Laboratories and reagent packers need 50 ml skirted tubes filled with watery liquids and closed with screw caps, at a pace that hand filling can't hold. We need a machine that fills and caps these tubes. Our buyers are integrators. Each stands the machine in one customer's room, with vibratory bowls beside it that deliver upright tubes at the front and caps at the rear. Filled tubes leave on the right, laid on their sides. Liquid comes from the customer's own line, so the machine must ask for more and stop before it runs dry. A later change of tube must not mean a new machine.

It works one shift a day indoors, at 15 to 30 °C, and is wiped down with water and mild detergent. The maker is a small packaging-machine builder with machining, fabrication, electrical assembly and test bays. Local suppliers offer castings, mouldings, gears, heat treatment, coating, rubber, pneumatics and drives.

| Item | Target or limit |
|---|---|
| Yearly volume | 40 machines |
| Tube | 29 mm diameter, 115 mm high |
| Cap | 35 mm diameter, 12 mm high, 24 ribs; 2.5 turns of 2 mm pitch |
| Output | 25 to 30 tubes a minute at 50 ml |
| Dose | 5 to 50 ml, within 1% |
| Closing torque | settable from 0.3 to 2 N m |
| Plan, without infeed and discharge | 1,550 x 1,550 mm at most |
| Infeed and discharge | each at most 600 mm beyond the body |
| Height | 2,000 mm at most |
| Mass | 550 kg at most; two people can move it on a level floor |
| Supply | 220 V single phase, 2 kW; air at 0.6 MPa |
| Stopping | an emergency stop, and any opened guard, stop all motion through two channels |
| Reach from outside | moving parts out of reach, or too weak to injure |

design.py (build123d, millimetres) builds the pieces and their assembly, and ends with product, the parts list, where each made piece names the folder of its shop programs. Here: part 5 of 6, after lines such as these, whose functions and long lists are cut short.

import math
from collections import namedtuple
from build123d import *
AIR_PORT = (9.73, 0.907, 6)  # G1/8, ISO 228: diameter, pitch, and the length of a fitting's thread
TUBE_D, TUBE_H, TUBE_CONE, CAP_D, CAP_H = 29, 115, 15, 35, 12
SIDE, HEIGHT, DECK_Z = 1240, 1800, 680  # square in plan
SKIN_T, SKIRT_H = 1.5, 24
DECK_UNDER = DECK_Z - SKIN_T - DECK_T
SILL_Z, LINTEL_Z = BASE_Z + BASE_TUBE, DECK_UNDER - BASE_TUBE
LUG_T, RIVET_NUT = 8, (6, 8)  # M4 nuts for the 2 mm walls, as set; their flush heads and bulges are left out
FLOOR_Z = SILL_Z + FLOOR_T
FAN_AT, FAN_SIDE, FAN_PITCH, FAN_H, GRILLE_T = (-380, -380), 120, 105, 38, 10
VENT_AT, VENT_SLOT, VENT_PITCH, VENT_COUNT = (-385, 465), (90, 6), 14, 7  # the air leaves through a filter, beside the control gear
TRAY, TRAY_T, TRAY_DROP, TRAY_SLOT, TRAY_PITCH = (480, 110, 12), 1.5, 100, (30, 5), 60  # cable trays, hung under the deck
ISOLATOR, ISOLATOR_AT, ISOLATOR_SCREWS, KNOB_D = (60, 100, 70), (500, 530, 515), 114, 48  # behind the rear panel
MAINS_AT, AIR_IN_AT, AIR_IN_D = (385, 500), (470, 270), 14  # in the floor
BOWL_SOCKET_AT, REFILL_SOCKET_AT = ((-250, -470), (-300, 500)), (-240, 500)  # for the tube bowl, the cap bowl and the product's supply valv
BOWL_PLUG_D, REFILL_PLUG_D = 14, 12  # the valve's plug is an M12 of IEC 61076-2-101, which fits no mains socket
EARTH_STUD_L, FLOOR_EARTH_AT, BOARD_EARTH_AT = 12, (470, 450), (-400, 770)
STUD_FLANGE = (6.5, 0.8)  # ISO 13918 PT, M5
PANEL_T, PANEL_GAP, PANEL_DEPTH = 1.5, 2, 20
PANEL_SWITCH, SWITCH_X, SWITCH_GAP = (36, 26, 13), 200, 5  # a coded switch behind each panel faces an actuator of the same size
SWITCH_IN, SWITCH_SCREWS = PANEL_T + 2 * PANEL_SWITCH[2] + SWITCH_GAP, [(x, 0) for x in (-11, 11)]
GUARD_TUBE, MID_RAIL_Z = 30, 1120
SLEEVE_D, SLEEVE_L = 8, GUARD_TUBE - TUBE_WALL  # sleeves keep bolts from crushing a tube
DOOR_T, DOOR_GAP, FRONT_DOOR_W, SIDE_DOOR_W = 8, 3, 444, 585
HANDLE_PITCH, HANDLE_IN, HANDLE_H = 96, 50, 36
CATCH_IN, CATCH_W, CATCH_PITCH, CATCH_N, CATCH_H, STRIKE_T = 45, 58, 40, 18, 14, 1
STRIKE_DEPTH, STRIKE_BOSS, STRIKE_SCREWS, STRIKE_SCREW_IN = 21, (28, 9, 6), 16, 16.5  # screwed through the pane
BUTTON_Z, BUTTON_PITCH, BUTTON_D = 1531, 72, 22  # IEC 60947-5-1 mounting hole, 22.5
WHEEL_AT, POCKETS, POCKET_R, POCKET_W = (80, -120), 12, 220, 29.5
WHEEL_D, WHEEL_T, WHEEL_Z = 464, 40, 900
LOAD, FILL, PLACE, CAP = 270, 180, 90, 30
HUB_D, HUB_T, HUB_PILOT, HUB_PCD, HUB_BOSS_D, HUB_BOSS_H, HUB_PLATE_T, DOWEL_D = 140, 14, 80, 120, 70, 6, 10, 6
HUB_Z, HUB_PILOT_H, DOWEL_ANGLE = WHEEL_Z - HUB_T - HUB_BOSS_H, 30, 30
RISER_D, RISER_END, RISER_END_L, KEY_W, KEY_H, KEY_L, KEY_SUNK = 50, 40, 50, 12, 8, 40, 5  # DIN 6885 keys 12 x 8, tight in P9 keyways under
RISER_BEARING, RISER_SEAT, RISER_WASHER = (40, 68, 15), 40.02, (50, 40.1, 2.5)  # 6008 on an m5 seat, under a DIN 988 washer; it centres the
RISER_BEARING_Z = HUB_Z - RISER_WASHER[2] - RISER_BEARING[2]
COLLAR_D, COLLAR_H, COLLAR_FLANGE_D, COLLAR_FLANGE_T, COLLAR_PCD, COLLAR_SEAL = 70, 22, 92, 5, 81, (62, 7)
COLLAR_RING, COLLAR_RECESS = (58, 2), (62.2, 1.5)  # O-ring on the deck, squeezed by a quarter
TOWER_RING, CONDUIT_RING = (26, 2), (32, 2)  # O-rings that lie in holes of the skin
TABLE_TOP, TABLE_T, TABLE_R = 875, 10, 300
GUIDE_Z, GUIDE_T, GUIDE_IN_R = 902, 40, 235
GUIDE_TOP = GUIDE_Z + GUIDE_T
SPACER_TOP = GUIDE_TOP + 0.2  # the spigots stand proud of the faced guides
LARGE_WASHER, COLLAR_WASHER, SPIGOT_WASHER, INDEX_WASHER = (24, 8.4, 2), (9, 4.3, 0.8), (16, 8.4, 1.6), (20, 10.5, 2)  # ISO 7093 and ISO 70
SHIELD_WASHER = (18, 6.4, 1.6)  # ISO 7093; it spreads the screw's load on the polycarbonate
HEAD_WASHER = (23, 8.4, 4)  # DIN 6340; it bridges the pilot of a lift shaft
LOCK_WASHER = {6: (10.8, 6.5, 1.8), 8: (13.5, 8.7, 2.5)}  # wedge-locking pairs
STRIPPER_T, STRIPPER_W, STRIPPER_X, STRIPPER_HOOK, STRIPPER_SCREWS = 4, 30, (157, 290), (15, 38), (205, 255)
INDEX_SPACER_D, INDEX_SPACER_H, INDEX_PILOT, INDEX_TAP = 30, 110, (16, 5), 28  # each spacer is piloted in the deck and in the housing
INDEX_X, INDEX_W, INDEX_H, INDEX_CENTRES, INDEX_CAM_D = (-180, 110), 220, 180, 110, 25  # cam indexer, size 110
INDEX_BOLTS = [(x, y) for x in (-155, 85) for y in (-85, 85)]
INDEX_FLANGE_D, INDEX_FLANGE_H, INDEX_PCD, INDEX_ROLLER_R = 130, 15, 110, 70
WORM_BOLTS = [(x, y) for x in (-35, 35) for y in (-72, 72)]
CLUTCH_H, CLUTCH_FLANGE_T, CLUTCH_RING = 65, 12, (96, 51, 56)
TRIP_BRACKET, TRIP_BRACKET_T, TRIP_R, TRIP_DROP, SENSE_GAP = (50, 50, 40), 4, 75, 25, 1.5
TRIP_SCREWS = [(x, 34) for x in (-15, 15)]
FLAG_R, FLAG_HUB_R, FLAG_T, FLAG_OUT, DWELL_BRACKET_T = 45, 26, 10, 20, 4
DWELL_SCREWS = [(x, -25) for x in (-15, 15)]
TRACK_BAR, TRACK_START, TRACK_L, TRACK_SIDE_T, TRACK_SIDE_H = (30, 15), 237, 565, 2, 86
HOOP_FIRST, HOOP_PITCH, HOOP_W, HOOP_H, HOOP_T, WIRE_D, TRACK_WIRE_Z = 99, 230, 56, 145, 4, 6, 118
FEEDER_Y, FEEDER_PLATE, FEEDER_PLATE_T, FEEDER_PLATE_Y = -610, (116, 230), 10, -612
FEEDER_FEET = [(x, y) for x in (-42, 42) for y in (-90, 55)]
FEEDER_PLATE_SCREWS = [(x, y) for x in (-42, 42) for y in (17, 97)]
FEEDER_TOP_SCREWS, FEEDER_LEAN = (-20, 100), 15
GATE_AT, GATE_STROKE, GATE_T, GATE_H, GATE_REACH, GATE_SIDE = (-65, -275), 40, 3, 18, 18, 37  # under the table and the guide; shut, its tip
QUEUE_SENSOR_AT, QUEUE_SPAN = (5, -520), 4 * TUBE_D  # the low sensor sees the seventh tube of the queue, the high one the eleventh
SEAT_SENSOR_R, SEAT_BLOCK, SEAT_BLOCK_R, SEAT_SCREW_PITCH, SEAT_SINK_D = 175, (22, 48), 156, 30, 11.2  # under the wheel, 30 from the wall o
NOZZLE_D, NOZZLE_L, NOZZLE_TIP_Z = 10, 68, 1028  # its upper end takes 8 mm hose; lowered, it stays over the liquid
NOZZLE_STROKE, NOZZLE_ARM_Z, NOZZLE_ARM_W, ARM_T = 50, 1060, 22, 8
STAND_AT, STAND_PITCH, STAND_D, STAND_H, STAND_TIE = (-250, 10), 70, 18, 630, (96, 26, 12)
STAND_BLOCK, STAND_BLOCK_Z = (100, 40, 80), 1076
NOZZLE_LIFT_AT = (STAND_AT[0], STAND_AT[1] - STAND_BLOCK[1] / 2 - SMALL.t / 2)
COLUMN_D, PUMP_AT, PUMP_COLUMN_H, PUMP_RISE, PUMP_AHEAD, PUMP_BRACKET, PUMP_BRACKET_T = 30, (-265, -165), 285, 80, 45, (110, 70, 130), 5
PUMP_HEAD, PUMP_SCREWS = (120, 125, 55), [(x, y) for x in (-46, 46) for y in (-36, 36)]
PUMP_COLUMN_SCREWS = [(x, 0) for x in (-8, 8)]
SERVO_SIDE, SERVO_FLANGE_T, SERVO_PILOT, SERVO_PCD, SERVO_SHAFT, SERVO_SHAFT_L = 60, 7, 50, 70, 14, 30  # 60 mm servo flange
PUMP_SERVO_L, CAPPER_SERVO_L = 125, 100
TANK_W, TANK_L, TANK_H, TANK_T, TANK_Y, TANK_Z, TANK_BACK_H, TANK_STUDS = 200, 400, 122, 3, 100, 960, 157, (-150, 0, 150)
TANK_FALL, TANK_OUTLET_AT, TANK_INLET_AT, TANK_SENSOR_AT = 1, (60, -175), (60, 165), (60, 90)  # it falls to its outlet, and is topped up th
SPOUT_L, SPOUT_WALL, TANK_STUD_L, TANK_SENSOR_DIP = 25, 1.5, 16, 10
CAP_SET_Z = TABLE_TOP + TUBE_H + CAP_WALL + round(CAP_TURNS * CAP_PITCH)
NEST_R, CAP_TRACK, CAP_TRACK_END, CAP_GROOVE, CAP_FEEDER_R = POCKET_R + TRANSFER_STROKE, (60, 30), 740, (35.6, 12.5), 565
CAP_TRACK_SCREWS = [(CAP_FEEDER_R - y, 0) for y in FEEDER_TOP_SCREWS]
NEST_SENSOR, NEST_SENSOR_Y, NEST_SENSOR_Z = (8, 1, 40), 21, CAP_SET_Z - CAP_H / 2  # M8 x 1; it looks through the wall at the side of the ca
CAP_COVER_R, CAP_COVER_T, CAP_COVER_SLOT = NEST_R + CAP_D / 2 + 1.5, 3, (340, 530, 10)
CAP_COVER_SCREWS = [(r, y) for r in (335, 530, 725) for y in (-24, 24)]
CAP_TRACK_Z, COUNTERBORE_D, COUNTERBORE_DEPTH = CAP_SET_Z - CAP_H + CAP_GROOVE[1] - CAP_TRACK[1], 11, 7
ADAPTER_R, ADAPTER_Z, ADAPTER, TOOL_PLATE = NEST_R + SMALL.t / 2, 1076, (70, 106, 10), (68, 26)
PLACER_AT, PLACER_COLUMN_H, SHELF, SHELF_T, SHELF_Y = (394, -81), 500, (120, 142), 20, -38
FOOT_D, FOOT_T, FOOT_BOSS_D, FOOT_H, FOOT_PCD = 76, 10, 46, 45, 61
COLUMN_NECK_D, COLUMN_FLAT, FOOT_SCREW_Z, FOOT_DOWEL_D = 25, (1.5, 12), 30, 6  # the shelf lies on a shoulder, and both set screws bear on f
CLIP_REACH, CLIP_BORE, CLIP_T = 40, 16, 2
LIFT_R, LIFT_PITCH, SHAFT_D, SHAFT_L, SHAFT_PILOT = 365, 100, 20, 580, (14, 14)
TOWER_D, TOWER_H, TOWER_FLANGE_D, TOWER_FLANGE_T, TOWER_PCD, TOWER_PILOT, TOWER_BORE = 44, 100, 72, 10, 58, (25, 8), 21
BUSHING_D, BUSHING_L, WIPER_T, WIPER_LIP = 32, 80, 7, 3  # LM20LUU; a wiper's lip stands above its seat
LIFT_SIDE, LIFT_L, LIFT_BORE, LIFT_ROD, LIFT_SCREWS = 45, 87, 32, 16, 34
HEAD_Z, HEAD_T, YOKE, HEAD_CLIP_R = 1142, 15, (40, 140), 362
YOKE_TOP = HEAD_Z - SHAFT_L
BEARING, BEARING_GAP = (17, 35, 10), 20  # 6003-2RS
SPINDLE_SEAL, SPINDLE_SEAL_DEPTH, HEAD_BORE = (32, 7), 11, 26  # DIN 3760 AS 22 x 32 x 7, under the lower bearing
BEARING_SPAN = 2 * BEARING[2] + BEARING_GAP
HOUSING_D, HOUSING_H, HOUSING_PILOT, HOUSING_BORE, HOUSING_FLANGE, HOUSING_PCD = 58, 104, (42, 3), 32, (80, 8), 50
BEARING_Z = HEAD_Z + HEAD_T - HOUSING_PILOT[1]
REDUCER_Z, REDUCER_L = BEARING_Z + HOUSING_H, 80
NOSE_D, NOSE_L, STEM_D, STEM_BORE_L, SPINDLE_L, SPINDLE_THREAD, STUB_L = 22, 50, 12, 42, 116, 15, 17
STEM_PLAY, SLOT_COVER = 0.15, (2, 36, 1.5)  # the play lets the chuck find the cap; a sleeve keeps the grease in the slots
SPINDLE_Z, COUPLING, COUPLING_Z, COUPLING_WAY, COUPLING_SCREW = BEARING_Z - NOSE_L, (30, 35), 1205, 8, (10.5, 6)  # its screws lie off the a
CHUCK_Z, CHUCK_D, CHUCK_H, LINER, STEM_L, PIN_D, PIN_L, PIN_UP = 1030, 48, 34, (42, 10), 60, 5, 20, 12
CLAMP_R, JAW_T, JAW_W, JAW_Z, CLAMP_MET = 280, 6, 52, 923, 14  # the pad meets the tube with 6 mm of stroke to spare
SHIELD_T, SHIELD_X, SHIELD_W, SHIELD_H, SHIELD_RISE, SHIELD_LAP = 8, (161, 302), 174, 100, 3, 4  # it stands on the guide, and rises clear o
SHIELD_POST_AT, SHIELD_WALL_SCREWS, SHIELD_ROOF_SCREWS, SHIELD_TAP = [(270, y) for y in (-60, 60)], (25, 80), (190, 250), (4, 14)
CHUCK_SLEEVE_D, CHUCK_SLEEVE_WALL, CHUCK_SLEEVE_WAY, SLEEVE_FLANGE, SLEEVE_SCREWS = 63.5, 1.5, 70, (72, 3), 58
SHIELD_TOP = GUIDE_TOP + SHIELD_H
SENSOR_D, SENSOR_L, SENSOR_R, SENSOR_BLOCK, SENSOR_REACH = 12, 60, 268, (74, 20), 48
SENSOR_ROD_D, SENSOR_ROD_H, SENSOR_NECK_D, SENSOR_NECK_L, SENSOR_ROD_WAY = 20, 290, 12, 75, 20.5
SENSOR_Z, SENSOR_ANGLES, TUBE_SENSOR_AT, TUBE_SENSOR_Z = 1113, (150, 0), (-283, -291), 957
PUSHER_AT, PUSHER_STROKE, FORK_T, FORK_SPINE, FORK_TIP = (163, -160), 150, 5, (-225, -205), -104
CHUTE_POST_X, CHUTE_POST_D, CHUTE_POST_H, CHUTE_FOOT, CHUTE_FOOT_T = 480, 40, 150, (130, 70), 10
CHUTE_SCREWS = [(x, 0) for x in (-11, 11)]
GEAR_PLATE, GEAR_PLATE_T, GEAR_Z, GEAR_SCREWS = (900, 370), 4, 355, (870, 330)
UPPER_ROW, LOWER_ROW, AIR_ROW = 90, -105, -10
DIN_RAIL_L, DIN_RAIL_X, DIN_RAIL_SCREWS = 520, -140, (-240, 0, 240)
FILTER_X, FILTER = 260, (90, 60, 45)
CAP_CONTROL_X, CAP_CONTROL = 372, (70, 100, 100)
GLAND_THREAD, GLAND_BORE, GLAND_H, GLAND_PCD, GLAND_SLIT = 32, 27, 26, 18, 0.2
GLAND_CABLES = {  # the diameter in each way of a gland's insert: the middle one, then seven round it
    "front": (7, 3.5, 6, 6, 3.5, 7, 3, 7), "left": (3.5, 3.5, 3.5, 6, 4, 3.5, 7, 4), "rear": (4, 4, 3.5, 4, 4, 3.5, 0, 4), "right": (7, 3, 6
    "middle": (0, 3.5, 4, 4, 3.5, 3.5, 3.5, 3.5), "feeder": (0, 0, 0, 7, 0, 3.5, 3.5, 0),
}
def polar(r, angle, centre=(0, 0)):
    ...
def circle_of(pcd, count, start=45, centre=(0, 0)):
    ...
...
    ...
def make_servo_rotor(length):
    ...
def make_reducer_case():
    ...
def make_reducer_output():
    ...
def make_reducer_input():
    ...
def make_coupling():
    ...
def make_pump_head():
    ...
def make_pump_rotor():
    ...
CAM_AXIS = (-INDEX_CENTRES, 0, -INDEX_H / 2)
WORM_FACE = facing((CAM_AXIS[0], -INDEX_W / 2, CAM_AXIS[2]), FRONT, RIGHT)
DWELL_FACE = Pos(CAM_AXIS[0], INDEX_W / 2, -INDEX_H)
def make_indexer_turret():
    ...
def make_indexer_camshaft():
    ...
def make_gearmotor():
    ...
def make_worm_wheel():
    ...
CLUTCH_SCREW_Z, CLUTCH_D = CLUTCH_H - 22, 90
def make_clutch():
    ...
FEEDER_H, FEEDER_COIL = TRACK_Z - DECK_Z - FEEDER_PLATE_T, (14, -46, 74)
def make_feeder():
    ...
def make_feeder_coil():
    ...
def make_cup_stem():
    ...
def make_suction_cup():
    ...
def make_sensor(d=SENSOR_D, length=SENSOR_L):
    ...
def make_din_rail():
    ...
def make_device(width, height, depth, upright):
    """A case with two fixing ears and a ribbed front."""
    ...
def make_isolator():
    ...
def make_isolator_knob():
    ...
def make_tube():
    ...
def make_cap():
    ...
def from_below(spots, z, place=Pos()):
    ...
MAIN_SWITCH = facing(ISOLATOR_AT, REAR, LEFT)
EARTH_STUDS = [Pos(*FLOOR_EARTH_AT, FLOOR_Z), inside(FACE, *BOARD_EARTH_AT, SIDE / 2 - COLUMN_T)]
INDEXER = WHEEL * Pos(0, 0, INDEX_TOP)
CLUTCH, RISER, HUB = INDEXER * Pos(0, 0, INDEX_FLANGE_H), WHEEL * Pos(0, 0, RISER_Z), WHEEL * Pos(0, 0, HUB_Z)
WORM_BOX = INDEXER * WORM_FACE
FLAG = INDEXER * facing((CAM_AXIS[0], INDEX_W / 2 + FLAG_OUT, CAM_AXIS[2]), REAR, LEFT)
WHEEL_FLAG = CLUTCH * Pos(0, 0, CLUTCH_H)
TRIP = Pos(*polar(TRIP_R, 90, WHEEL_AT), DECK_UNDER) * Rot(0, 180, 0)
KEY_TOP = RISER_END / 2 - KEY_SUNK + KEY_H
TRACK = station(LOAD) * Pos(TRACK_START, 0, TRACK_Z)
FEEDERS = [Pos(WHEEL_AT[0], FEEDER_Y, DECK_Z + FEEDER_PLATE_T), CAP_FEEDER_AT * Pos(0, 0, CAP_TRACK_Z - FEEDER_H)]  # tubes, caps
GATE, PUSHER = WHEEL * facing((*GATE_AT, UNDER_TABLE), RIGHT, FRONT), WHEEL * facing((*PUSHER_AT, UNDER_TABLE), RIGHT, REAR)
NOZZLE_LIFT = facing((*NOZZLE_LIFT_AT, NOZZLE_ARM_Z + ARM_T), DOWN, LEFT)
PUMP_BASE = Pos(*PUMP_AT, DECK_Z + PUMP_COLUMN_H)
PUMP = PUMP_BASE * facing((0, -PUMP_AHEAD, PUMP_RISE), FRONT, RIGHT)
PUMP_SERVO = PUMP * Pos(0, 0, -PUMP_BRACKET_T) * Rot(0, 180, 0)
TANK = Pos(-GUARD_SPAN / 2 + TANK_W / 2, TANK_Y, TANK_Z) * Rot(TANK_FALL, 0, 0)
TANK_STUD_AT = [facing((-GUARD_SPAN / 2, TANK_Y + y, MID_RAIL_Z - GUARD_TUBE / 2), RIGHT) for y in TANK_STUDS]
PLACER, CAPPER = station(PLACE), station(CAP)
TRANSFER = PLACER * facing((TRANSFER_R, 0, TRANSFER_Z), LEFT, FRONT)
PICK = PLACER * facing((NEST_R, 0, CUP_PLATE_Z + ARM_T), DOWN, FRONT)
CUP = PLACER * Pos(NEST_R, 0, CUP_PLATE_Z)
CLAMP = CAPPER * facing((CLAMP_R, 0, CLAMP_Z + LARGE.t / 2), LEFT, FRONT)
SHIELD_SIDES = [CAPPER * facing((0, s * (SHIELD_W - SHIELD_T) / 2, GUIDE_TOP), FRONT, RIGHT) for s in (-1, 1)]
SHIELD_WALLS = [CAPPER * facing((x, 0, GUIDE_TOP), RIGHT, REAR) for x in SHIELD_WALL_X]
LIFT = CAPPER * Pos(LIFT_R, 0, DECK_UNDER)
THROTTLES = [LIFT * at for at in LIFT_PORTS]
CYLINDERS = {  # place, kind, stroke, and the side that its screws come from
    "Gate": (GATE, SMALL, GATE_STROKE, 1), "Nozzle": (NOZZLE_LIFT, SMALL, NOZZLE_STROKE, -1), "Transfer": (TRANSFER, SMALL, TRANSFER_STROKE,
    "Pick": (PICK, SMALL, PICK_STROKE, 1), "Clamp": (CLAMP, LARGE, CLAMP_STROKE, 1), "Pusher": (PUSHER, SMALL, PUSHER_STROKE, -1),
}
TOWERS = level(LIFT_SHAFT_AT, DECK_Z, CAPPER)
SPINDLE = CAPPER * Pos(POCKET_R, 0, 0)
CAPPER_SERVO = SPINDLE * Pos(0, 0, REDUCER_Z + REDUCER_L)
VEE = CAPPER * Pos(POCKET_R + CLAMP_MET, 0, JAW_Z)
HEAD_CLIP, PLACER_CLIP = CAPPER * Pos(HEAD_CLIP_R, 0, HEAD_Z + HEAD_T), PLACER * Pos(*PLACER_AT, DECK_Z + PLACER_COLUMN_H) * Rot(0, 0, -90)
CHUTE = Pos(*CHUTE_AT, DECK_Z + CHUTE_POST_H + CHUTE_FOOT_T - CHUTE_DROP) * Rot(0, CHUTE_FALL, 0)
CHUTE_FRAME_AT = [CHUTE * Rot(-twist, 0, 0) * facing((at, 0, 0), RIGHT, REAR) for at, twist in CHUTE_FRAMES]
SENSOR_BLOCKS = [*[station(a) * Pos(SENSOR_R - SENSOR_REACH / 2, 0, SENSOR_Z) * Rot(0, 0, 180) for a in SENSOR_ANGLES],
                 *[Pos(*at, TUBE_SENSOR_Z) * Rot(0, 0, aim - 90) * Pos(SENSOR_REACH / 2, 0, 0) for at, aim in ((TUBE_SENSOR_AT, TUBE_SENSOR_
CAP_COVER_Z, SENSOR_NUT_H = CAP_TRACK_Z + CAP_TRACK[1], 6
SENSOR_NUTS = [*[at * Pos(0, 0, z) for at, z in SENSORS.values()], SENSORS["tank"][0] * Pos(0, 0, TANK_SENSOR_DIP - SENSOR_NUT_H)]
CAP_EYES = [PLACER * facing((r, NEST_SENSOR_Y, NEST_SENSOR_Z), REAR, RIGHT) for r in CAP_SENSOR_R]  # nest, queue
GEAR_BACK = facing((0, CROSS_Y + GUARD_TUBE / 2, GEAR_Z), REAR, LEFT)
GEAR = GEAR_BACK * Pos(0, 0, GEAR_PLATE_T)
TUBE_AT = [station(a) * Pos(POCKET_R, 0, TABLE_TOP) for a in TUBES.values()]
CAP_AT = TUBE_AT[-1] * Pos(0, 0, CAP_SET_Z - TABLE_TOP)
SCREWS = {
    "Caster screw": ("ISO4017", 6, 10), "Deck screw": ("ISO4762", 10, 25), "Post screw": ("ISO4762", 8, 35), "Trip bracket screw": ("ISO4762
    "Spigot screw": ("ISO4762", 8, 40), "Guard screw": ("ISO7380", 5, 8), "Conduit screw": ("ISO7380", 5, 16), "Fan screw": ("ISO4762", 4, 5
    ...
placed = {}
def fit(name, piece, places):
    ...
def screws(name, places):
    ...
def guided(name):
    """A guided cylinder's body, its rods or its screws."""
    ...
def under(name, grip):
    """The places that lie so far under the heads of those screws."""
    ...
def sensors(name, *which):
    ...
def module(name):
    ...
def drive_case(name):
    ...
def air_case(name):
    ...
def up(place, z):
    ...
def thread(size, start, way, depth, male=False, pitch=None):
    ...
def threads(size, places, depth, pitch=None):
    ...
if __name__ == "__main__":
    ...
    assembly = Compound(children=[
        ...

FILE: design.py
        *fit("Indexer turret", make_indexer_turret(), [INDEXER]),  # Indexer turret
        *fit("Indexer camshaft", make_indexer_camshaft(), [INDEXER * facing(CAM_AXIS, FRONT, RIGHT)]),  # Indexer camshaft
        *fit("Indexer spacer", make_indexer_spacer(), level(INDEX_BOLTS, 0, INDEXER)),  # Indexer spacer
        *fit("Indexer washer", make_ring(*INDEX_WASHER), level(INDEX_BOLT_AT, DECK_Z)),  # Indexer washer
        *screws("Indexer bolt", level(INDEX_BOLT_AT, DECK_Z + INDEX_WASHER[2])),  # Indexer bolt
        *fit("Gearmotor", make_gearmotor(), [WORM_BOX]),  # Gearmotor
        *fit("Worm wheel", make_worm_wheel(), [WORM_BOX]),  # Worm wheel
        *screws("Gearmotor screw", level(WORM_BOLTS, 10, WORM_BOX)),  # Gearmotor screw
        *fit("Dwell flag", make_dwell_flag(), [FLAG]),  # Dwell flag
        *screws("Flag set screw", [FLAG * facing((0, INDEX_CAM_D / 2 + SCREWS["Flag set screw"][2], FLAG_T / 2), REAR)]),  # Flag set screw
        *fit("Dwell bracket", make_dwell_bracket(), [up(INDEXER * DWELL_FACE, -DWELL_BRACKET_T)]),  # Dwell bracket
        *screws("Dwell bracket screw", from_below(DWELL_SCREWS, -DWELL_BRACKET_T, INDEXER * DWELL_FACE)),  # Dwell bracket screw
        *fit("Overload clutch", make_clutch(), [CLUTCH]),  # Overload clutch
        *screws("Clutch screw", level(circle_of(INDEX_PCD, 6, 30), CLUTCH_FLANGE_T, CLUTCH)),  # Clutch screw
        *screws("Clutch set screw", [CLUTCH * facing((KEY_TOP + SCREWS["Clutch set screw"][2], 0, CLUTCH_SCREW_Z), RIGHT)]),  # Clutch set screw
        *fit("Wheel flag", make_wheel_flag(), [WHEEL_FLAG]),  # Wheel flag
        *screws("Wheel flag screw", [WHEEL_FLAG * Rot(0, 0, 180 / POCKETS) * facing((RISER_D / 2 + SCREWS["Wheel flag screw"][2], 0, FLAG_T / 2), RIGHT)]),  # Wheel flag screw
        *fit("Trip bracket", make_trip_bracket(), [TRIP]),  # Trip bracket
        *screws("Trip bracket screw", level(TRIP_SCREWS, TRIP_BRACKET_T, TRIP)),  # Trip bracket screw
        # wheel, table and guides
        *fit("Riser", make_riser(), [RISER]),  # Riser
        *fit("Key", make_key(), [RISER * facing((KEY_TOP - KEY_H, 0, z), RIGHT, UP) for z in RISER_KEYS]),  # Key
        *fit("Riser outer ring", make_ring(RISER_BEARING[1], 54.5, RISER_BEARING[2]), [up(WHEEL, RISER_BEARING_Z)]),  # Riser outer ring
        *fit("Riser inner ring", make_ring(54, RISER_BEARING[0], RISER_BEARING[2]), [up(WHEEL, RISER_BEARING_Z)]),  # Riser inner ring
        *fit("Riser washer", make_ring(*RISER_WASHER), [up(HUB, -RISER_WASHER[2])]),  # Riser washer
        *fit("Deck collar", make_deck_collar(), [up(WHEEL, DECK_Z)]),  # Deck collar
        *fit("Riser seal", make_wiper(COLLAR_SEAL[0], RISER_D, COLLAR_SEAL[1]), [up(WHEEL, DECK_Z + COLLAR_H - COLLAR_SEAL[1])]),  # Riser seal
        *fit("Collar O-ring", make_o_ring(*COLLAR_RING), [up(WHEEL, DECK_Z + COLLAR_RECESS[1] / 2)]),  # Collar O-ring
        *fit("Collar washer", make_ring(*COLLAR_WASHER), level(DECK_TAPS[4], DECK_Z + COLLAR_FLANGE_T)),  # Collar washer
        *screws("Collar screw", level(DECK_TAPS[4], DECK_Z + COLLAR_FLANGE_T + COLLAR_WASHER[2])),  # Collar screw
        *fit("Hub", make_hub(), [HUB]),  # Hub
        *screws("Hub set screw", [HUB * facing((KEY_TOP + SCREWS["Hub set screw"][2], 0, HUB_SCREW_Z), RIGHT)]),  # Hub set screw
        *fit("Wheel dowel", make_grooved_pin(DOWEL_D, 30, 1, HUB_T - 1), level([polar(HUB_PCD / 2, DOWEL_ANGLE)], WHEEL_Z - HUB_T, WHEEL)),  # Wheel dowel
        *fit("Star wheel", make_star_wheel(), [up(WHEEL, WHEEL_Z)]),  # Star wheel
        *fit("Hub plate", make_hub_plate(), [up(WHEEL, WHEEL_Z + WHEEL_T)]),  # Hub plate
        *screws("Wheel bolt", level(circle_of(HUB_PCD, 6, 0), WHEEL_Z + WHEEL_T + HUB_PLATE_T, WHEEL)),  # Wheel bolt
        *fit("Table post", make_table_post(), level(TABLE_POST_AT, DECK_Z, WHEEL)),  # Table post
        *fit("Table", make_table(), [up(WHEEL, TABLE_TOP - TABLE_T)]),  # Table
        *fit("Guide spacer", make_guide_spacer(), level(TABLE_POST_AT, TABLE_TOP, WHEEL)),  # Guide spacer
        *fit("Left guide", make_left_guide(), [up(WHEEL, GUIDE_Z)]),  # Left guide
        *fit("Right guide", make_right_guide(), [up(WHEEL, GUIDE_Z)]),  # Right guide
        *fit("Exit block", make_exit_block(), [up(WHEEL, GUIDE_Z)]),  # Exit block
        *fit("Guide washer", make_ring(*LARGE_WASHER), level(TABLE_POST_AT, SPACER_TOP, WHEEL)),  # Guide washer
        *screws("Guide bolt", level(TABLE_POST_AT, SPACER_TOP + LARGE_WASHER[2], WHEEL)),  # Guide bolt
        *fit("Stripper", make_stripper(), [up(WHEEL, GUIDE_TOP)]),  # Stripper
        *screws("Stripper screw", level(STRIPPER_SCREW_AT, GUIDE_TOP + STRIPPER_T, WHEEL)),  # Stripper screw
        *guided("Pusher cylinder"),  # Pusher cylinder
        *guided("Pusher rods"),  # Pusher rods
        *guided("Pusher cylinder screw"),  # Pusher cylinder screw
        *fit("Pusher fork", make_pusher_fork(), [PUSHER]),  # Pusher fork
        *screws("Fork screw", level(PLATE_TAPS, FORK_T, PUSHER)),  # Fork screw
        # tube track and escapement
        *fit("Feeder plate", make_feeder_plate(), [Pos(*FEEDER_PLATE_AT, DECK_Z)]),  # Feeder plate
        *screws("Feeder plate screw", level(shifted(FEEDER_PLATE_SCREWS, FEEDER_PLATE_AT), DECK_Z + FEEDER_PLATE_T + LOCK_WASHER[8][2])),  # Feeder plate screw
        *fit("Feeder plate washer", make_ring(*LOCK_WASHER[8]), under("Feeder plate screw", LOCK_WASHER[8][2])),  # Feeder plate washer
        *fit("Linear feeder", make_feeder(), FEEDERS),  # Linear feeder
        *fit("Feeder coil", make_feeder_coil(), FEEDERS),  # Feeder coil
        *screws("Feeder screw", [at for feeder in FEEDERS for at in level(FEEDER_FEET, 8 + LOCK_WASHER[6][2], feeder)]),  # Feeder screw
        *fit("Feeder washer", make_ring(*LOCK_WASHER[6]), under("Feeder screw", LOCK_WASHER[6][2])),  # Feeder washer
        *fit("Track bar", make_track_bar(), [TRACK]),  # Track bar
        *fit("Track side", make_track_side(), [TRACK * facing((0, y, 0), FRONT, RIGHT) for y in (-TRACK_BAR[0] / 2, TRACK_BAR[0] / 2 + TRACK_SIDE_T)]),  # Track side
        *fit("Track hoop", make_track_hoop(), [TRACK * facing((HOOP_FIRST + k * HOOP_PITCH, 0, 0), RIGHT, REAR) for k in range(3)]),  # Track hoop
        *fit("Track wire", make_track_wire(), [TRACK * facing((0, s * TRACK_WIRE_Y, TRACK_WIRE_Z), RIGHT) for s in (-1, 1)]),  # Track wire
        *screws("Track screw", level([(x, 0) for x in TRACK_SCREW_X], TRACK_BAR[1], TRACK)),  # Track screw
        *guided("Gate cylinder"),  # Gate cylinder
        *guided("Gate rods"),  # Gate rods
        *guided("Gate cylinder screw"),  # Gate cylinder screw
        *fit("Gate", make_gate(), [GATE * Rot(0, 0, 180)]),  # Gate
        *screws("Gate screw", level(PLATE_TAPS, GATE_T, GATE)),  # Gate screw
        # filling
        *fit("Stand rod", make_stand_rod(), level(shifted(STAND_ROD_AT, STAND_AT), DECK_Z)),  # Stand rod
        *fit("Stand tie", make_stand_tie(), [Pos(*STAND_AT, DECK_Z + STAND_H)]),  # Stand tie
        *screws("Tie screw", level(shifted(STAND_ROD_AT, STAND_AT), DECK_Z + STAND_H + STAND_TIE[2])),  # Tie screw
        *fit("Stand block", make_stand_block(), [Pos(*STAND_AT, STAND_BLOCK_Z)]),  # Stand block
        *screws("Block set screw", [facing((x, y + STAND_D / 2 + SCREWS["Block set screw"][2], STAND_BLOCK_Z + STAND_BLOCK[2] / 2), REAR) for x, y in shifted(STAND_ROD_AT, STAND_AT)]),  # Block set screw
        *guided("Nozzle cylinder"),  # Nozzle cylinder
        *guided("Nozzle rods"),  # Nozzle rods
        *guided("Nozzle cylinder screw"),  # Nozzle cylinder screw
        *fit("Nozzle arm", make_nozzle_arm(), [Pos(*NOZZLE_LIFT_AT, NOZZLE_ARM_Z)]),  # Nozzle arm
        *screws("Arm screw", level(PLATE_TAPS, ARM_T, NOZZLE_LIFT)),  # Arm screw
        *fit("Nozzle", make_nozzle(), [Pos(*NOZZLE_AT, NOZZLE_TIP_Z)]),  # Nozzle
        *screws("Nozzle screw", [up(Pos(*NOZZLE_LIFT_AT, NOZZLE_ARM_Z) * NOZZLE_GRIP, NOZZLE_D / 2 + SCREWS["Nozzle screw"][2])]),  # Nozzle screw
        *fit("Pump column", make_pump_column(), [Pos(*PUMP_AT, DECK_Z)]),  # Pump column
        *screws("Column screw", from_below([*PUMP_FOOT_AT, *CAP_POST_AT], DECK_UNDER)),  # Column screw
        *fit("Pump bracket", make_pump_bracket(), [PUMP_BASE]),  # Pump bracket
        *screws("Bracket screw", level(PUMP_COLUMN_SCREWS, PUMP_BRACKET_T, PUMP_BASE)),  # Bracket screw
        *fit("Pump servo", make_servo(PUMP_SERVO_L), [PUMP_SERVO]),  # Pump servo
        *fit("Pump servo rotor", make_servo_rotor(PUMP_SERVO_L), [PUMP_SERVO]),  # Pump servo rotor
        *screws("Pump servo screw", level(circle_of(SERVO_PCD, 4), SERVO_FLANGE_T, PUMP_SERVO)),  # Pump servo screw
        *fit("Pump head", make_pump_head(), [PUMP]),  # Pump head
        *fit("Pump rotor", make_pump_rotor(), [PUMP * Rot(0, 0, 180)]),  # Pump rotor
        *screws("Pump head screw", level(PUMP_SCREWS, PUMP_HEAD[2], PUMP)),  # Pump head screw
        *fit("Tank shell", make_tank_shell(), [TANK]),  # Tank shell
        *fit("Tank end", make_tank_end(), [TANK * facing((0, y, 0), FRONT, RIGHT) for y in (-TANK_L / 2 + 2 * TANK_T, TANK_L / 2 - TANK_T)]),  # Tank end
        *fit("Tank lid", make_tank_lid(), [up(TANK, TANK_H + SKIN_T) * OVER]),  # Tank lid
        *fit("Spout", make_spout(), [TANK * Pos(*TANK_OUTLET_AT, -SPOUT_L), TANK * Pos(*TANK_INLET_AT, TANK_H + SKIN_T)]),  # Spout
        *fit("Tank stud", make_weld_stud(TANK_STUD_L), TANK_STUD_AT),  # Tank stud
        *fit("Tank nut", make_knurled_nut(), [up(at, TANK_T) for at in TANK_STUD_AT]),  # Tank nut
        # cap track and placer
        *fit("Cap track post", make_cap_track_post(), level(CAP_POST_AT, DECK_Z)),  # Cap track post
        *fit("Cap track", make_cap_track(), [up(PLACER, CAP_TRACK_Z)]),  # Cap track
        *screws("Cap track screw", level(CAP_TRACK_SCREWS, CAP_SET_Z - CAP_H - COUNTERBORE_DEPTH, PLACER)),  # Cap track screw
        *fit("Cap cover", make_cap_cover(), [up(PLACER, CAP_COVER_Z)]),  # Cap cover
        *screws("Cap cover screw", level(CAP_COVER_SCREWS, CAP_COVER_Z + CAP_COVER_T, PLACER)),  # Cap cover screw
        *fit("Foot dowel", make_grooved_pin(FOOT_DOWEL_D, 30, 1, 15), level(FOOT_DOWEL_AT, DECK_UNDER)),  # Foot dowel
        *fit("Placer foot", make_placer_foot(), level([PLACER_AT], DECK_Z, PLACER)),  # Placer foot
        *screws("Foot screw", level(FOOT_SCREW_AT, DECK_Z + FOOT_T)),  # Foot screw
        *fit("Placer column", make_placer_column(), level([PLACER_AT], DECK_Z, PLACER)),  # Placer column
        *screws("Foot set screw", [PLACER * facing((PLACER_AT[0], PLACER_AT[1] - COLUMN_D / 2 + COLUMN_FLAT[0] - SCREWS["Foot set screw"][2], DECK_Z + FOOT_SCREW_Z), FRONT)]),  # Foot set screw
        *fit("Placer shelf", make_placer_shelf(), [up(PLACER, SHELF_Z)]),  # Placer shelf
        *screws("Shelf set screw", [PLACER * facing((PLACER_AT[0], PLACER_AT[1] - COLUMN_NECK_D / 2 + COLUMN_FLAT[0] - SCREWS["Shelf set screw"][2], SHELF_Z + SHELF_T / 2), FRONT)]),  # Shelf set screw
        *guided("Transfer cylinder"),  # Transfer cylinder
        *guided("Transfer rods"),  # Transfer rods
        *guided("Transfer cylinder screw"),  # Transfer cylinder screw
        *fit("Placer adapter", make_placer_adapter(), [PLACER * facing((TRANSFER_R, 0, ADAPTER_Z), LEFT, FRONT)]),  # Placer adapter
        *screws("Adapter screw", level(PLATE_TAPS, ADAPTER[2], TRANSFER)),  # Adapter screw
        *guided("Pick cylinder"),  # Pick cylinder
        *guided("Pick rods"),  # Pick rods
        *guided("Pick cylinder screw"),  # Pick cylinder screw
        *fit("Cup plate", make_cup_plate(), [PICK]),  # Cup plate
        *screws("Cup plate screw", level(PLATE_TAPS, ARM_T, PICK)),  # Cup plate screw
        *fit("Cup stem", make_cup_stem(), [CUP]),  # Cup stem
        *fit("Suction cup", make_suction_cup(), [CUP]),  # Suction cup
        # capper
        *fit("Tower", make_tower(), TOWERS),  # Tower
        *fit("Tower O-ring", make_o_ring(*TOWER_RING), level(TOWER_AT, DECK_Z - SKIN_T / 2)),  # Tower O-ring
        *screws("Tower screw", level(TOWER_SCREW_AT, DECK_Z + TOWER_FLANGE_T)),  # Tower screw
        *fit("Ball bushing", make_ring(BUSHING_D, SHAFT_D + 0.02, BUSHING_L), [up(at, TOWER_H - WIPER_T - BUSHING_L) for at in TOWERS]),  # Ball bushing
        *fit("Shaft wiper", make_wiper(BUSHING_D, SHAFT_D, WIPER_T), [up(at, TOWER_H - WIPER_T) for at in TOWERS]),  # Shaft wiper
        *fit("Lift cylinder", make_lift_body(), [LIFT]),  # Lift cylinder
        *fit("Lift rod", make_lift_rod(), [LIFT]),  # Lift rod
        *fit("Lift throttle", make_throttle(), THROTTLES),  # Lift throttle
        *screws("Lift cylinder screw", from_below(LIFT_SCREW_AT, DECK_UNDER - LIFT_L)),  # Lift cylinder screw
        *fit("Lift shaft", make_lift_shaft(), level(LIFT_SHAFT_AT, YOKE_TOP, CAPPER)),  # Lift shaft
        *fit("Yoke", make_yoke(), [CAPPER * Pos(LIFT_R, 0, YOKE_TOP - HEAD_T)]),  # Yoke
        *screws("Yoke screw", from_below([(LIFT_R, 0), *LIFT_SHAFT_AT], YOKE_TOP - HEAD_T, CAPPER)),  # Yoke screw
        *fit("Head plate", make_head_plate(), [up(CAPPER, HEAD_Z)]),  # Head plate
        *fit("Spindle seal", make_lip_seal(SPINDLE_SEAL[0], NOSE_D, SPINDLE_SEAL[1]), [up(SPINDLE, HEAD_Z + HEAD_T - SPINDLE_SEAL_DEPTH)]),  # Spindle seal
        *fit("Head washer", make_ring(*HEAD_WASHER), level(LIFT_SHAFT_AT, HEAD_Z + HEAD_T, CAPPER)),  # Head washer
        *screws("Head plate screw", level(LIFT_SHAFT_AT, HEAD_Z + HEAD_T + HEAD_WASHER[2], CAPPER)),  # Head plate screw
        *fit("Cable clip", make_cable_clip(), [HEAD_CLIP, PLACER_CLIP]),  # Cable clip
        *screws("Clip screw", [up(at, CLIP_T) for at in (HEAD_CLIP, PLACER_CLIP)]),  # Clip screw
        *fit("Spindle housing", make_spindle_housing(), [up(SPINDLE, BEARING_Z)]),  # Spindle housing
        *fit("Housing plug", make_plug(COUPLING_WAY), [SPINDLE * facing((HOUSING_D / 2, COUPLING_SCREW[0], COUPLING_Z + COUPLING[1] - COUPLING_SCREW[1]), RIGHT)]),  # Housing plug
        *screws("Housing screw", from_below(circle_of(HOUSING_PCD, 4), HEAD_Z, SPINDLE)),  # Housing screw
        *fit("Outer ring", make_ring(BEARING[1], 23.3, BEARING[2]), [up(SPINDLE, BEARING_Z + z) for z in (0, BEARING_SPAN - BEARING[2])]),  # Outer ring

        *fit("Inner ring", make_ring(22.8, BEARING[0], BEARING[2]), [up(SPINDLE, BEARING_Z + z) for z in (0, BEARING_SPAN - BEARING[2])]),  # Inner ring
        *fit("Outer spacer", make_outer_spacer(), [up(SPINDLE, BEARING_Z + BEARING[2])]),  # Outer spacer
        *fit("Inner spacer", make_inner_spacer(), [up(SPINDLE, BEARING_Z + BEARING[2])]),  # Inner spacer
        *fit("Spindle", make_spindle(), [up(SPINDLE, SPINDLE_Z)]),  # Spindle
        *fit("Spindle nut", make_ring_nut(), [up(SPINDLE, BEARING_Z + BEARING_SPAN)]),  # Spindle nut
        *fit("Coupling", make_coupling(), [up(SPINDLE, COUPLING_Z)]),  # Coupling
        *fit("Reducer case", make_reducer_case(), [up(SPINDLE, REDUCER_Z)]),  # Reducer case
        *fit("Reducer output", make_reducer_output(), [up(SPINDLE, REDUCER_Z)]),  # Reducer output
        *fit("Reducer input", make_reducer_input(), [up(SPINDLE, REDUCER_Z)]),  # Reducer input
        *screws("Reducer screw", from_below(circle_of(SERVO_PCD, 4), REDUCER_Z - HOUSING_FLANGE[1], SPINDLE)),  # Reducer screw
        *fit("Capper servo", make_servo(CAPPER_SERVO_L), [CAPPER_SERVO]),  # Capper servo
        *fit("Capper servo rotor", make_servo_rotor(CAPPER_SERVO_L), [CAPPER_SERVO]),  # Capper servo rotor
        *screws("Capper servo screw", level(circle_of(SERVO_PCD, 4), SERVO_FLANGE_T, CAPPER_SERVO)),  # Capper servo screw
        *fit("Chuck", make_chuck(), [up(SPINDLE, CHUCK_Z)]),  # Chuck
        *fit("Chuck liner", make_chuck_liner(), [up(SPINDLE, CHUCK_Z)]),  # Chuck liner
        *fit("Float spring", make_float_spring(), [up(SPINDLE, CHUCK_Z + CHUCK_H)]),  # Float spring
        *fit("Drive pin", make_grooved_pin(PIN_D, PIN_L, PIN_L / 2 - 4, PIN_L / 2 + 4), [SPINDLE * facing((-PIN_L / 2, 0, SPINDLE_Z + PIN_UP), RIGHT)]),  # Drive pin
        *fit("Slot cover", make_ring(NOSE_D + 2 * SLOT_COVER[2], NOSE_D - 0.4, SLOT_COVER[1] - SLOT_COVER[0]), [up(SPINDLE, SPINDLE_Z + SLOT_COVER[0])]),  # Slot cover
        *fit("Clamp block", make_clamp_block(), [up(CAPPER, TABLE_TOP)]),  # Clamp block
        *screws("Clamp block screw", from_below(CLAMP_BLOCK_AT, TABLE_TOP - TABLE_T, CAPPER)),  # Clamp block screw
        *guided("Clamp cylinder"),  # Clamp cylinder
        *guided("Clamp rods"),  # Clamp rods
        *guided("Clamp cylinder screw"),  # Clamp cylinder screw
        *fit("Clamp jaw", make_clamp_jaw(), [CLAMP]),  # Clamp jaw
        *fit("Clamp vee", make_clamp_vee(), [VEE]),  # Clamp vee
        *fit("Clamp pad", make_clamp_pad(), [VEE]),  # Clamp pad
        *screws("Vee screw", from_below(VEE_TAPS, 0, CLAMP)),  # Vee screw
        *screws("Jaw screw", level(JAW_TAPS, JAW_T, CLAMP)),  # Jaw screw
        # shield
        *fit("Shield post", make_standoff(SHIELD_H), from_below(SHIELD_POST_AT, SHIELD_TOP, CAPPER)),  # Shield post
        *fit("Shield side", make_shield_side(), SHIELD_SIDES),  # Shield side
        *fit("Shield front", make_shield_front(), SHIELD_WALLS[:1]),  # Shield front
        *fit("Shield back", make_shield_back(), SHIELD_WALLS[1:]),  # Shield back
        *fit("Shield roof", make_shield_roof(), [up(CAPPER, SHIELD_TOP)]),  # Shield roof
        *screws("Shield screw", [*level(SHIELD_SIDE_SCREW_AT, SHIELD_T / 2, SHIELD_SIDES[0]), *from_below(SHIELD_SIDE_SCREW_AT, -SHIELD_T / 2, SHIELD_SIDES[1]),
                                 *level(SHIELD_ROOF_SCREW_AT, SHIELD_TOP + SHIELD_T, CAPPER)]),  # Shield screw
        *fit("Shield washer", make_ring(*SHIELD_WASHER), level(SHIELD_POST_AT, SHIELD_TOP + SHIELD_T, CAPPER)),  # Shield washer
        *screws("Shield post screw", level(SHIELD_POST_AT, SHIELD_TOP + SHIELD_T + SHIELD_WASHER[2], CAPPER)),  # Shield post screw
        *fit("Chuck sleeve", make_chuck_sleeve(), [up(SPINDLE, SHIELD_TOP)]),  # Chuck sleeve
        *fit("Sleeve flange", make_sleeve_flange(), [up(SPINDLE, HEAD_Z - SLEEVE_FLANGE[1])]),  # Sleeve flange
        *screws("Sleeve screw", from_below(SLEEVE_SCREW_AT, HEAD_Z - SLEEVE_FLANGE[1], SPINDLE)),  # Sleeve screw
        # sensors
        *fit("Sensor rod", make_sensor_rod(), [*level(SENSOR_ROD_AT, TABLE_TOP, WHEEL), *level([TUBE_SENSOR_AT, QUEUE_SENSOR_AT], DECK_Z)]),  # Sensor rod
        *screws("Sensor rod screw", from_below(SENSOR_ROD_AT, TABLE_TOP - TABLE_T, WHEEL)),  # Sensor rod screw
        *fit("Sensor block", make_sensor_block(), SENSOR_BLOCKS[:3]),  # Sensor block
        *fit("Queue block", make_queue_block(), SENSOR_BLOCKS[3:]),  # Queue block
        *fit("Seat block", make_seat_block(), [up(station(LOAD), TABLE_TOP)]),  # Seat block
        *screws("Seat block screw", level(SEAT_SCREWS, TABLE_TOP + SEAT_BLOCK[0], station(LOAD))),  # Seat block screw
        *fit("Wing screw", make_wing_screw(), [at * facing((-(SENSOR_REACH + SENSOR_NECK_D) / 2 - WING_SCREW_L, 0, 0), LEFT) for at in SENSOR_BLOCKS]),  # Wing screw
        *sensors("Level sensor", "level", "tank"),  # Level sensor
        *sensors("Light sensor", "cap", "tube", "low queue", "high queue"),  # Light sensor
        *sensors("Seat sensor", "seat"),  # Seat sensor
        *sensors("Inductive sensor", "dwell", "wheel"),  # Inductive sensor
        *fit("Sensor nut", make_nut(SENSOR_D, 18, SENSOR_NUT_H), SENSOR_NUTS),  # Sensor nut
        *fit("Nest sensor", make_sensor(NEST_SENSOR[0], NEST_SENSOR[2]), CAP_EYES),  # Nest sensor
        *fit("Nest sensor nut", make_nut(NEST_SENSOR[0], 13, 4), [up(at, CAP_TRACK[0] / 2 - NEST_SENSOR_Y) for at in CAP_EYES]),  # Nest sensor nut
        # chute
        *fit("Chute post", make_chute_post(), [Pos(*CHUTE_POST_AT, DECK_Z)]),  # Chute post
        *fit("Chute foot", make_chute_foot(), [Pos(*CHUTE_POST_AT, DECK_Z + CHUTE_POST_H)]),  # Chute foot
        *screws("Chute screw", level(shifted(CHUTE_SCREWS, CHUTE_POST_AT), DECK_Z + CHUTE_POST_H + CHUTE_FOOT_T)),  # Chute screw
        *fit("Mouth frame", make_mouth_frame(), CHUTE_FRAME_AT[:1]),  # Mouth frame
        *fit("Chute frame", make_chute_frame(), CHUTE_FRAME_AT[1:]),  # Chute frame
        *fit("Chute bridge", make_chute_bridge(), CHUTE_FRAME_AT),  # Chute bridge
        *fit("Top wire", make_top_wire(), [CHUTE]),  # Top wire
        *fit("Far wire", make_far_wire(), [CHUTE, CHUTE * OVER]),  # Far wire
        *fit("Near wire", make_near_wire(), [CHUTE, CHUTE * OVER]),  # Near wire
        # control gear
        *fit("Gear plate", make_gear_plate(), [GEAR_BACK]),  # Gear plate
        *screws("Gear plate screw", level(corners(*GEAR_SCREWS), 0, GEAR)),  # Gear plate screw
        *fit("Gear plate nut", make_nut(5, 8, 4.7), from_below(corners(*GEAR_SCREWS), -GUARD_TUBE, GEAR_BACK)),  # Gear plate nut
        *fit("Gear plate sleeve", make_ring(SLEEVE_D, 5.3, SLEEVE_L), level(corners(*GEAR_SCREWS), -GUARD_TUBE, GEAR_BACK)),  # Gear plate sleeve
        *screws("Earth screw", level([EARTH_AT], 1.6, GEAR)),  # Earth screw
        *fit("Earth stud", make_weld_stud(EARTH_STUD_L), EARTH_STUDS),  # Earth stud
        *fit("Earth lug", make_ring(10, 5.3, 1), [*level([EARTH_AT], 0, GEAR), *[up(at, STUD_FLANGE[1]) for at in EARTH_STUDS]]),  # Earth lug
        *fit("Earth washer", make_ring(10, 5.3, 0.6), [up(at, 1) for _, at in placed["Earth lug"]]),  # Earth washer
        *fit("Earth nut", make_nut(5, 8, 4.7), [*from_below([EARTH_AT], 0, GEAR_BACK), *[up(at, STUD_FLANGE[1] + 1.6) for at in EARTH_STUDS]]),  # Earth nut
        *fit("DIN rail", make_din_rail(), level([(DIN_RAIL_X, UPPER_ROW), (DIN_RAIL_X, LOWER_ROW)], 0, GEAR)),  # DIN rail
        *screws("Rail screw", level(DIN_SCREW_AT, 1, GEAR)),  # Rail screw
        *module("Controller"),  # Controller
        *module("Mains terminals"),  # Mains terminals
        *module("Signal terminals"),  # Signal terminals
        *module("Safety relay"),  # Safety relay
        *module("Power supply"),  # Power supply
        *module("First contactor"),  # First contactor
        *module("Second contactor"),  # Second contactor
        *module("Breaker"),  # Breaker
        *fit("Isolator", make_isolator(), [MAIN_SWITCH]),  # Isolator
        *fit("Isolator knob", make_isolator_knob(), [up(MAIN_SWITCH, ISOLATOR[2])]),  # Isolator knob
        *screws("Isolator screw", level([(0, s * ISOLATOR_SCREWS / 2) for s in (-1, 1)], 3, MAIN_SWITCH)),  # Isolator screw
        *module("Earth terminal"),  # Earth terminal
        *drive_case("Inverter"),  # Inverter
        *drive_case("Pump drive"),  # Pump drive
        *drive_case("Capper drive"),  # Capper drive
        *fit("Line filter", make_device(*FILTER, False), [GEAR * Pos(FILTER_X, LOWER_ROW, 0)]),  # Line filter
        *fit("Cap bowl control", make_device(*CAP_CONTROL, False), [GEAR * Pos(CAP_CONTROL_X, LOWER_ROW, 0)]),  # Cap bowl control
        *screws("Drive screw", level(DRIVE_SCREW_AT, 3, GEAR)),  # Drive screw
        *air_case("Valve bank"),  # Valve bank
        *air_case("Air regulator"),  # Air regulator
        *air_case("Ejector"),  # Ejector
        *air_case("Clamp regulator"),  # Clamp regulator
        *screws("Valve screw", from_below(AIR_SCREW_AT, -3, GEAR_BACK)),  # Valve screw
        *fit("Fan", make_fan(), [Pos(*FAN_AT, FLOOR_Z)]),  # Fan
        *screws("Fan screw", level(corners(FAN_PITCH, FAN_PITCH, FAN_AT), FLOOR_Z + FAN_H)),  # Fan screw
        *fit("Filter grille", make_filter_grille(), from_below([FAN_AT, VENT_AT], SILL_Z)),  # Filter grille
        *screws("Grille screw", level(corners(FAN_PITCH, FAN_PITCH, VENT_AT), FLOOR_Z)),  # Grille screw
        *fit("Fan nut", make_nut(4, 7, 3.2), [at for centre in (FAN_AT, VENT_AT) for at in from_below(corners(FAN_PITCH, FAN_PITCH, centre), SILL_Z - GRILLE_T)]),  # Fan nut
        *fit("Mains gland", make_gland(16, 19, 25, 9, 8), from_below([MAINS_AT], SILL_Z)),  # Mains gland
        *fit("Bowl socket", make_socket(BOWL_PLUG_D), from_below(BOWL_SOCKET_AT, SILL_Z)),  # Bowl socket
        *fit("Refill socket", make_socket(REFILL_PLUG_D), from_below([REFILL_SOCKET_AT], SILL_Z)),  # Refill socket
        *fit("Gland nut", make_nut(16, 24, 8), level([MAINS_AT, *BOWL_SOCKET_AT, REFILL_SOCKET_AT], FLOOR_Z)),  # Gland nut
        *fit("Air inlet", make_gland(AIR_IN_D, 17, 20, 8.2, 16), from_below([AIR_IN_AT], SILL_Z)),  # Air inlet
        *fit("Air inlet nut", make_nut(AIR_IN_D, 17, 5), level([AIR_IN_AT], FLOOR_Z)),  # Air inlet nut
        # the work
        *fit("Tube", make_tube(), TUBE_AT[:-1]),  # Tube
        *fit("Capped tube", make_tube(), TUBE_AT[-1:]),  # Capped tube
        *fit("Cap", make_cap(), [CAP_AT]),  # Cap
    ])

    STAINLESS, ALUMINIUM, ACETAL = "stainless steel 304", "aluminium 6061-T6", "acetal (POM)"
    MADE = {
        (STAINLESS, "brushed stainless steel"): """Base leg, Base rail, Upright, Floor, Caster plate, Deck lug, Lock lug, Switch lug, Isolator bracket, Service panel, Rear panel, Deck skin, Spigot, Guard post, Column post,
            Mullion, Front top rail, Top rail, Top beam, Front mid rail, Mid rail, Operator panel, Lower panel, Column cover, Hatch lid, Conduit, Conduit foot, Controller panel,
            Indexer spacer, Dwell flag, Dwell bracket, Trip bracket, Riser, Hub, Hub plate, Table post, Table, Guide spacer, Stripper, Feeder plate, Track bar, Track side, Track hoop, Track wire,
            Gate, Stand rod, Stand tie, Nozzle arm, Pump column, Pump bracket, Cap track post, Placer column, Cup plate, Tower, Outer spacer, Inner spacer, Chuck liner,
            Float spring, Clamp jaw, Sensor rod, Chute post, Chute foot, Chute frame, Far wire, Near wire, Placer foot,
            Cable tray, Hinge backing, Panel post, Wheel flag, Pusher fork, Cap cover, Clamp vee, Mouth frame, Chute bridge, Top wire, Chuck sleeve, Sleeve flange""",
        ("stainless steel 420", "brushed stainless steel"): "Spindle",
        ("stainless steel 316", "brushed stainless steel"): "Nozzle, Tank shell, Tank end, Tank lid, Spout",
        (ALUMINIUM, "aluminium"): "Deck plate, Name plate, Stand block, Placer shelf, Placer adapter, Yoke, Head plate, Spindle housing, Sensor block, Queue block, Seat block, Cap track, Clamp block",
        (ACETAL, "white plastic"): "Deck collar, Star wheel, Left guide, Right guide, Exit block",
        ("PC", "clear"): "Front door, Side door, Shield side, Shield front, Shield back, Shield roof",
        (STAINLESS, "chrome"): "Chuck",
        ("rubber EPDM", "black rubber"): "Clamp pad",
        ("galvanised steel DX51D", "zinc steel"): "Gear plate",
    }
    pieces = {name: {"folder": name.lower().replace(" ", "_"), "material": material, "finish": finish}
              for (material, finish), names in MADE.items() for name in map(str.strip, names.split(","))}
    pieces |= {name: {"bought": f"{standard} M{size}x{length}", "finish": "stainless steel"} for name, (standard, size, length) in SCREWS.items()}

    def bought(what, **parts):
        """The parts of one bought unit: name=(finish, grams, threads)."""
        for name, (finish, grams, *tapped) in parts.items():
            pieces[name.replace("_", " ")] = {"bought": what, "finish": finish, **({"grams": grams} if grams else {}), **({"threads": tapped[0]} if tapped else {})}

    STEEL, BLACK, GREY, WHITE = "stainless steel", "black plastic", "light grey plastic", "white plastic"
    bought("swivel caster 63 mm with total lock, nylon wheel, 200 kg", Caster_fork=(STEEL, 520), Caster_wheel=(WHITE, 100))
    bought("weld stud 5 x 7, stainless", Panel_stud=(STEEL, 1))
    bought("thick washer DIN 7349, 5.3 x 15 x 2, stainless", Panel_rest=(STEEL, 2.5))
    bought("floating captive screw lock M8 with a cone point, for a square key, stainless", Panel_lock=("chrome", 50, [thread(8, (0, 0, -PANEL_DEPTH), DOWN, LUG_T, True)]))
    bought("pot magnet with M8 stud, 20 N", Panel_magnet=("nickel", 35, [thread(8, (0, 0, 0), DOWN, 10, True)]))
    bought("self-adhesive striker disc 30 x 2, ferritic stainless", Striker=(STEEL, 11))
    bought("coded magnetic safety switch 36 x 26 x 13, two channels, 24 V", Panel_switch=(BLACK, 30))
    bought("coded actuator 36 x 26 x 13 with two M4 inserts", Panel_actuator=(BLACK, 20, threads(4, level(SWITCH_SCREWS, PANEL_SWITCH[2]), PANEL_SWITCH[2])))
    for name, length in (("Standoff", TRAY_DROP), ("Shield post", SHIELD_H)):
        bought(f"hexagon standoff M6 x {length}, male and female, stainless", **{name: (STEEL, 66, [thread(6, (0, 0, 0), UP, 14), thread(6, (0, 0, length), UP, 12, True)])})
    bought("cable tie 4.8 wide, nylon, cut off at its head", Cable_tie=(WHITE, 1))
    bought("cushioned cable clip 16 on a foot for M6, stainless", Cable_clip=(STEEL, 18))
    bought("cable gland M32 x 1.5", Deck_gland=("nickel", 85, [thread(GLAND_THREAD, (0, 0, 0), DOWN, 15, True)]))
    for gland, ways in GLAND_CABLES.items():
        bought("slit multi-hole gland insert M32, holes " + ", ".join(f"{d:g}" for d in sorted(ways) if d), **{gland.title() + "_insert": ("black rubber", 6)})
    bought("blind rivet nut M4, flush head, stainless", **dict.fromkeys(("Rivet_nut", "Hatch_nut"), (STEEL, 1, [thread(4, (0, 0, 0), DOWN, RIVET_NUT[1])])))
    bought("butt hinge 50 x 50, stainless", Frame_leaf=("chrome", 40), Door_leaf=("chrome", 35))
    bought("bow handle, 96 mm, M6", Handle=(BLACK, 35, [thread(6, (0, s * HANDLE_PITCH / 2, 0), UP, 12) for s in (-1, 1)]))
    bought("coded magnetic safety switch with holding magnet 30 N, two channels, 24 V", Door_switch=(STEEL, 45))
    bought("magnetic door catch, 30 N", Door_catch=(STEEL, 35))
    tapped_boss = [thread(4, point(at, 0, 0, -DOOR_T - STRIKE_T), heading(at, DOWN), STRIKE_T + STRIKE_BOSS[2]) for at in STRIKE_FACES]
    bought("coded actuator for 8 mm panes, screwed through, 2 x M4", Top_strike=(STEEL, 32, tapped_boss))
    bought("strike plate for 8 mm panes, screwed through, 2 x M4, ferritic stainless", Low_strike=(STEEL, 32, tapped_boss))
    bought("7-inch touch panel, 24 V 6 W", Touch_screen=("dark grey plastic", 650), Screen_glass=("#cfd6da plastic", 130))
    bought("mounting clip of the touch panel", Screen_clip=(BLACK, 5))
    bought("legend holder for 22 mm buttons", Legend_plate=(BLACK, 3))
    bought("emergency stop ring 60 mm", Stop_ring=("#f0d820 plastic", 4))
    barrel = [thread(BUTTON_D, (0, 0, 0), DOWN, BARREL_L, True)]
    bought("push button head 22 mm", Start_button=("#2a8a6a plastic", 20, barrel))
    bought("selector head 22 mm, two positions", Selector=(BLACK, 20, barrel))
    bought("emergency stop head 22 mm, turn to release", Stop_button=("#e0303a plastic", 35, barrel))
    socket = [thread(BUTTON_D, (0, 0, 0), DOWN, BARREL_L)]
    bought("contact block with mounting nut, 2 NO, 24 V 3 A", Make_contacts=(BLACK, 40, socket))
    bought("contact block with mounting nut, 2 NC, positive opening, 24 V 3 A", Break_contacts=(BLACK, 40, socket))
    bought("digital vibratory feeder controller with run input, 220 V 1.5 A", Bowl_control=("black paint", 480), Bowl_control_face=(GREY, 70), Bowl_control_display=("#501018 plastic", 5))
    bought("vibratory feeder controller with run input, 220 V 1 A", Track_control=(WHITE, 300), Control_knob=(BLACK, 5))
    bought("two-channel vibratory feeder controller for a mounting plate, for a bowl and a linear feeder, with a run input for each, 220 V 1.8 A", Cap_bowl_control=(GREY, 550))
    bought("rubber grommet 26", Grommet=("black rubber", 4))
    bought("rubber grommet 26 for 1.5 mm sheet", Column_grommet=("black rubber", 4))
    bought("silicone grommet 16", Small_grommet=("white silicone", 2))
    bought("flanged cable bush 26, nylon", Conduit_bush=(BLACK, 6))
    bought("indexing gearbox with globoidal cam, 12 stops, 270 degrees of drive, size 110, with four centring bores",
           Indexer_housing=("#8a8f8c paint", 36000, [*threads(10, level(INDEX_BOLTS, -INDEX_PILOT[1] - 1), INDEX_TAP - INDEX_PILOT[1] - 1), *threads(8, level(WORM_BOLTS, 0, WORM_FACE), 18), *threads(6, from_below(DWELL_SCREWS, 0, DWELL_FACE), 14)]),
           Indexer_turret=("steel", 9000, threads(8, level(circle_of(INDEX_PCD, 6, 30), INDEX_FLANGE_H), 14)), Indexer_camshaft=("steel", 4500))
    bought("geared motor, worm 15:1, 3 x 220 V 0.18 kW, 1400 rpm, hollow shaft 25", Gearmotor=("#9fa6ab paint", 8500), Worm_wheel=("bronze", 1100))
    bought("ball-detent overload clutch, one position, set to 30 N m, bore 40", Overload_clutch=("blackened steel", 3200, threads(8, [facing((CLUTCH_D / 2, 0, CLUTCH_SCREW_Z), RIGHT)], CLUTCH_D / 2 - KEYWAY_TO)))
    bought("parallel key DIN 6885 A 12 x 8 x 40", Key=(STEEL, 28))
    bought("ball bearing 6008-2RS, 40 x 68 x 15, stainless", Riser_outer_ring=(STEEL, 100), Riser_inner_ring=(STEEL, 90))
    bought("support washer DIN 988 S 40 x 50 x 2.5, stainless", Riser_washer=(STEEL, 14))
    bought("rubber wiper seal 50 x 62 x 7/10, FKM", Riser_seal=("black rubber", 14))
    bought("large washer ISO 7093, 8.4 x 24, stainless", Guide_washer=(STEEL, 6))
    bought("large washer ISO 7093, 6.4 x 18, stainless", Shield_washer=(STEEL, 3))
    bought("heavy washer DIN 6340, 8.4 x 23 x 4, stainless", Head_washer=(STEEL, 11))
    for name, (bore, cord) in (("Collar", COLLAR_RING), ("Tower", TOWER_RING), ("Conduit", CONDUIT_RING)):
        bought(f"ORING {bore}x{cord}", **{name + "_O-ring": ("black rubber", None)})
    bought("ISO7089 M4", Collar_washer=(STEEL, None))
    bought("ISO7089 M8", Spigot_washer=(STEEL, None))
    bought("ISO7089 M10", Indexer_washer=(STEEL, None))
    bought("wedge-locking washer pair for M6, stainless", Feeder_washer=(STEEL, 1))
    bought("wedge-locking washer pair for M8, stainless", Feeder_plate_washer=(STEEL, 2))
    bought("half-grooved pin ISO 8745, 6 x 30, stainless", Wheel_dowel=(STEEL, 7), Foot_dowel=(STEEL, 7))
    bought("centre-grooved pin ISO 8742, 5 x 20, hardened stainless", Drive_pin=(STEEL, 3))
    bought("silicone sleeve 21 x 1.5 x 34", Slot_cover=("white silicone", 4))
    bought("linear vibratory feeder drive, 220 V 40 W", Linear_feeder=(STEEL, 7500, threads(6, level([(0, y) for y in FEEDER_TOP_SCREWS], FEEDER_H), 12)), Feeder_coil=(BLACK, 300))
    for name, (_, kind, stroke, _) in CYLINDERS.items():
        bought(f"guided air cylinder {kind.bore} x {stroke} with flow controls and two reed switches",
               **{name + "_cylinder": ("black anodised aluminium" if name == "Nozzle" else "aluminium", kind.bore * (10 + stroke // 4)),
                  name + "_rods": (STEEL, kind.bore * (9 + stroke // 10), threads(5, level(corners(*kind.taps), 0), kind.plate[2]))})
    bought("compact air cylinder 32 x 50 with adjustable air cushions of 1 J at both ends, two reed switches and a pilot check valve that has a pilot port of its own",
           Lift_cylinder=("aluminium", 370, threads(AIR_PORT[0], LIFT_PORTS, AIR_PORT[2] + 2, AIR_PORT[1])), Lift_rod=(STEEL, 140, [thread(8, (0, 0, YOKE_TOP - DECK_UNDER), UP, LIFT_TAP)]))
    bought("dual flow control G1/8 for 4 mm hose, meter-out and meter-in throttles with lock nuts", Lift_throttle=("nickel", 30, [thread(AIR_PORT[0], (0, 0, 0), DOWN, AIR_PORT[2], True, AIR_PORT[1])]))
    bought("hardened stainless shaft 20 h6 x 580 with a step 14 g6 x 14, ends tapped M8", Lift_shaft=("chrome", 1420, threads(8, [OVER, Pos(0, 0, SHAFT_L + SHAFT_PILOT[1])], POST_TAP[1])))
    bought("linear ball bushing LM20LUU, stainless", Ball_bushing=(STEEL, 165))
    bought("rubber wiper seal 20 x 32 x 7/10", Shaft_wiper=("black rubber", 7))
    bought("AC servo motor 400 W, 1.27 N m, 220 V 2.8 A, 17-bit encoder", Pump_servo=("black paint", 950), Pump_servo_rotor=("steel", 400))
    bought("AC servo motor 200 W, 0.64 N m, 220 V 1.6 A, 17-bit encoder", Capper_servo=("black paint", 680), Capper_servo_rotor=("steel", 270))
    bought("peristaltic pump head, six rollers, 8 mm hose, 6.5 ml a turn", Pump_head=(BLACK, 700), Pump_rotor=(STEEL, 480))
    bought("planetary reducer 5:1, 60 mm flange", Reducer_case=("aluminium", 620, [*threads(5, from_below(circle_of(SERVO_PCD, 4), 0), 10), *threads(5, level(circle_of(SERVO_PCD, 4), REDUCER_L), 12)]),
           Reducer_output=("steel", 250), Reducer_input=("steel", 110))
    bought("clamp coupling 30 x 35, bores 12 and 14, 12 N m", Coupling=("aluminium", 55))
    bought("ball bearing 6003-2RS, 17 x 35 x 10, stainless, food-grade grease", Outer_ring=(STEEL, 24), Inner_ring=(STEEL, 15))
    bought("rubber lip seal DIN 3760 AS 22 x 32 x 7, two lips, FKM", Spindle_seal=("black rubber", 5))
    bought("silicone plug for an 8 mm hole", Housing_plug=("white silicone", 1))
    bought("self-locking ring nut GUK M15 x 1", Spindle_nut=(STEEL, 15, [thread(SPINDLE_THREAD, (0, 0, 0), UP, 8.6)]))
    bought("bellows suction cup 20 mm on an M6 stem with side port", Cup_stem=(STEEL, 20, [thread(6, (0, 0, 0), UP, 7, True)]), Suction_cup=("white silicone", 2))
    bought("wing screw DIN 316 M5 x 12", Wing_screw=(BLACK, 6, [thread(5, (0, 0, 0), DOWN, WING_SCREW_L, True)]))
    body = [thread(SENSOR_D, (0, 0, 0), UP, SENSOR_L - 8, True)]
    bought("ultrasonic sensor M12 x 1 with a narrow beam, 6 degrees in all, and a taught window, 20 to 200 mm, 24 V PNP", Level_sensor=("nickel", 25, body))
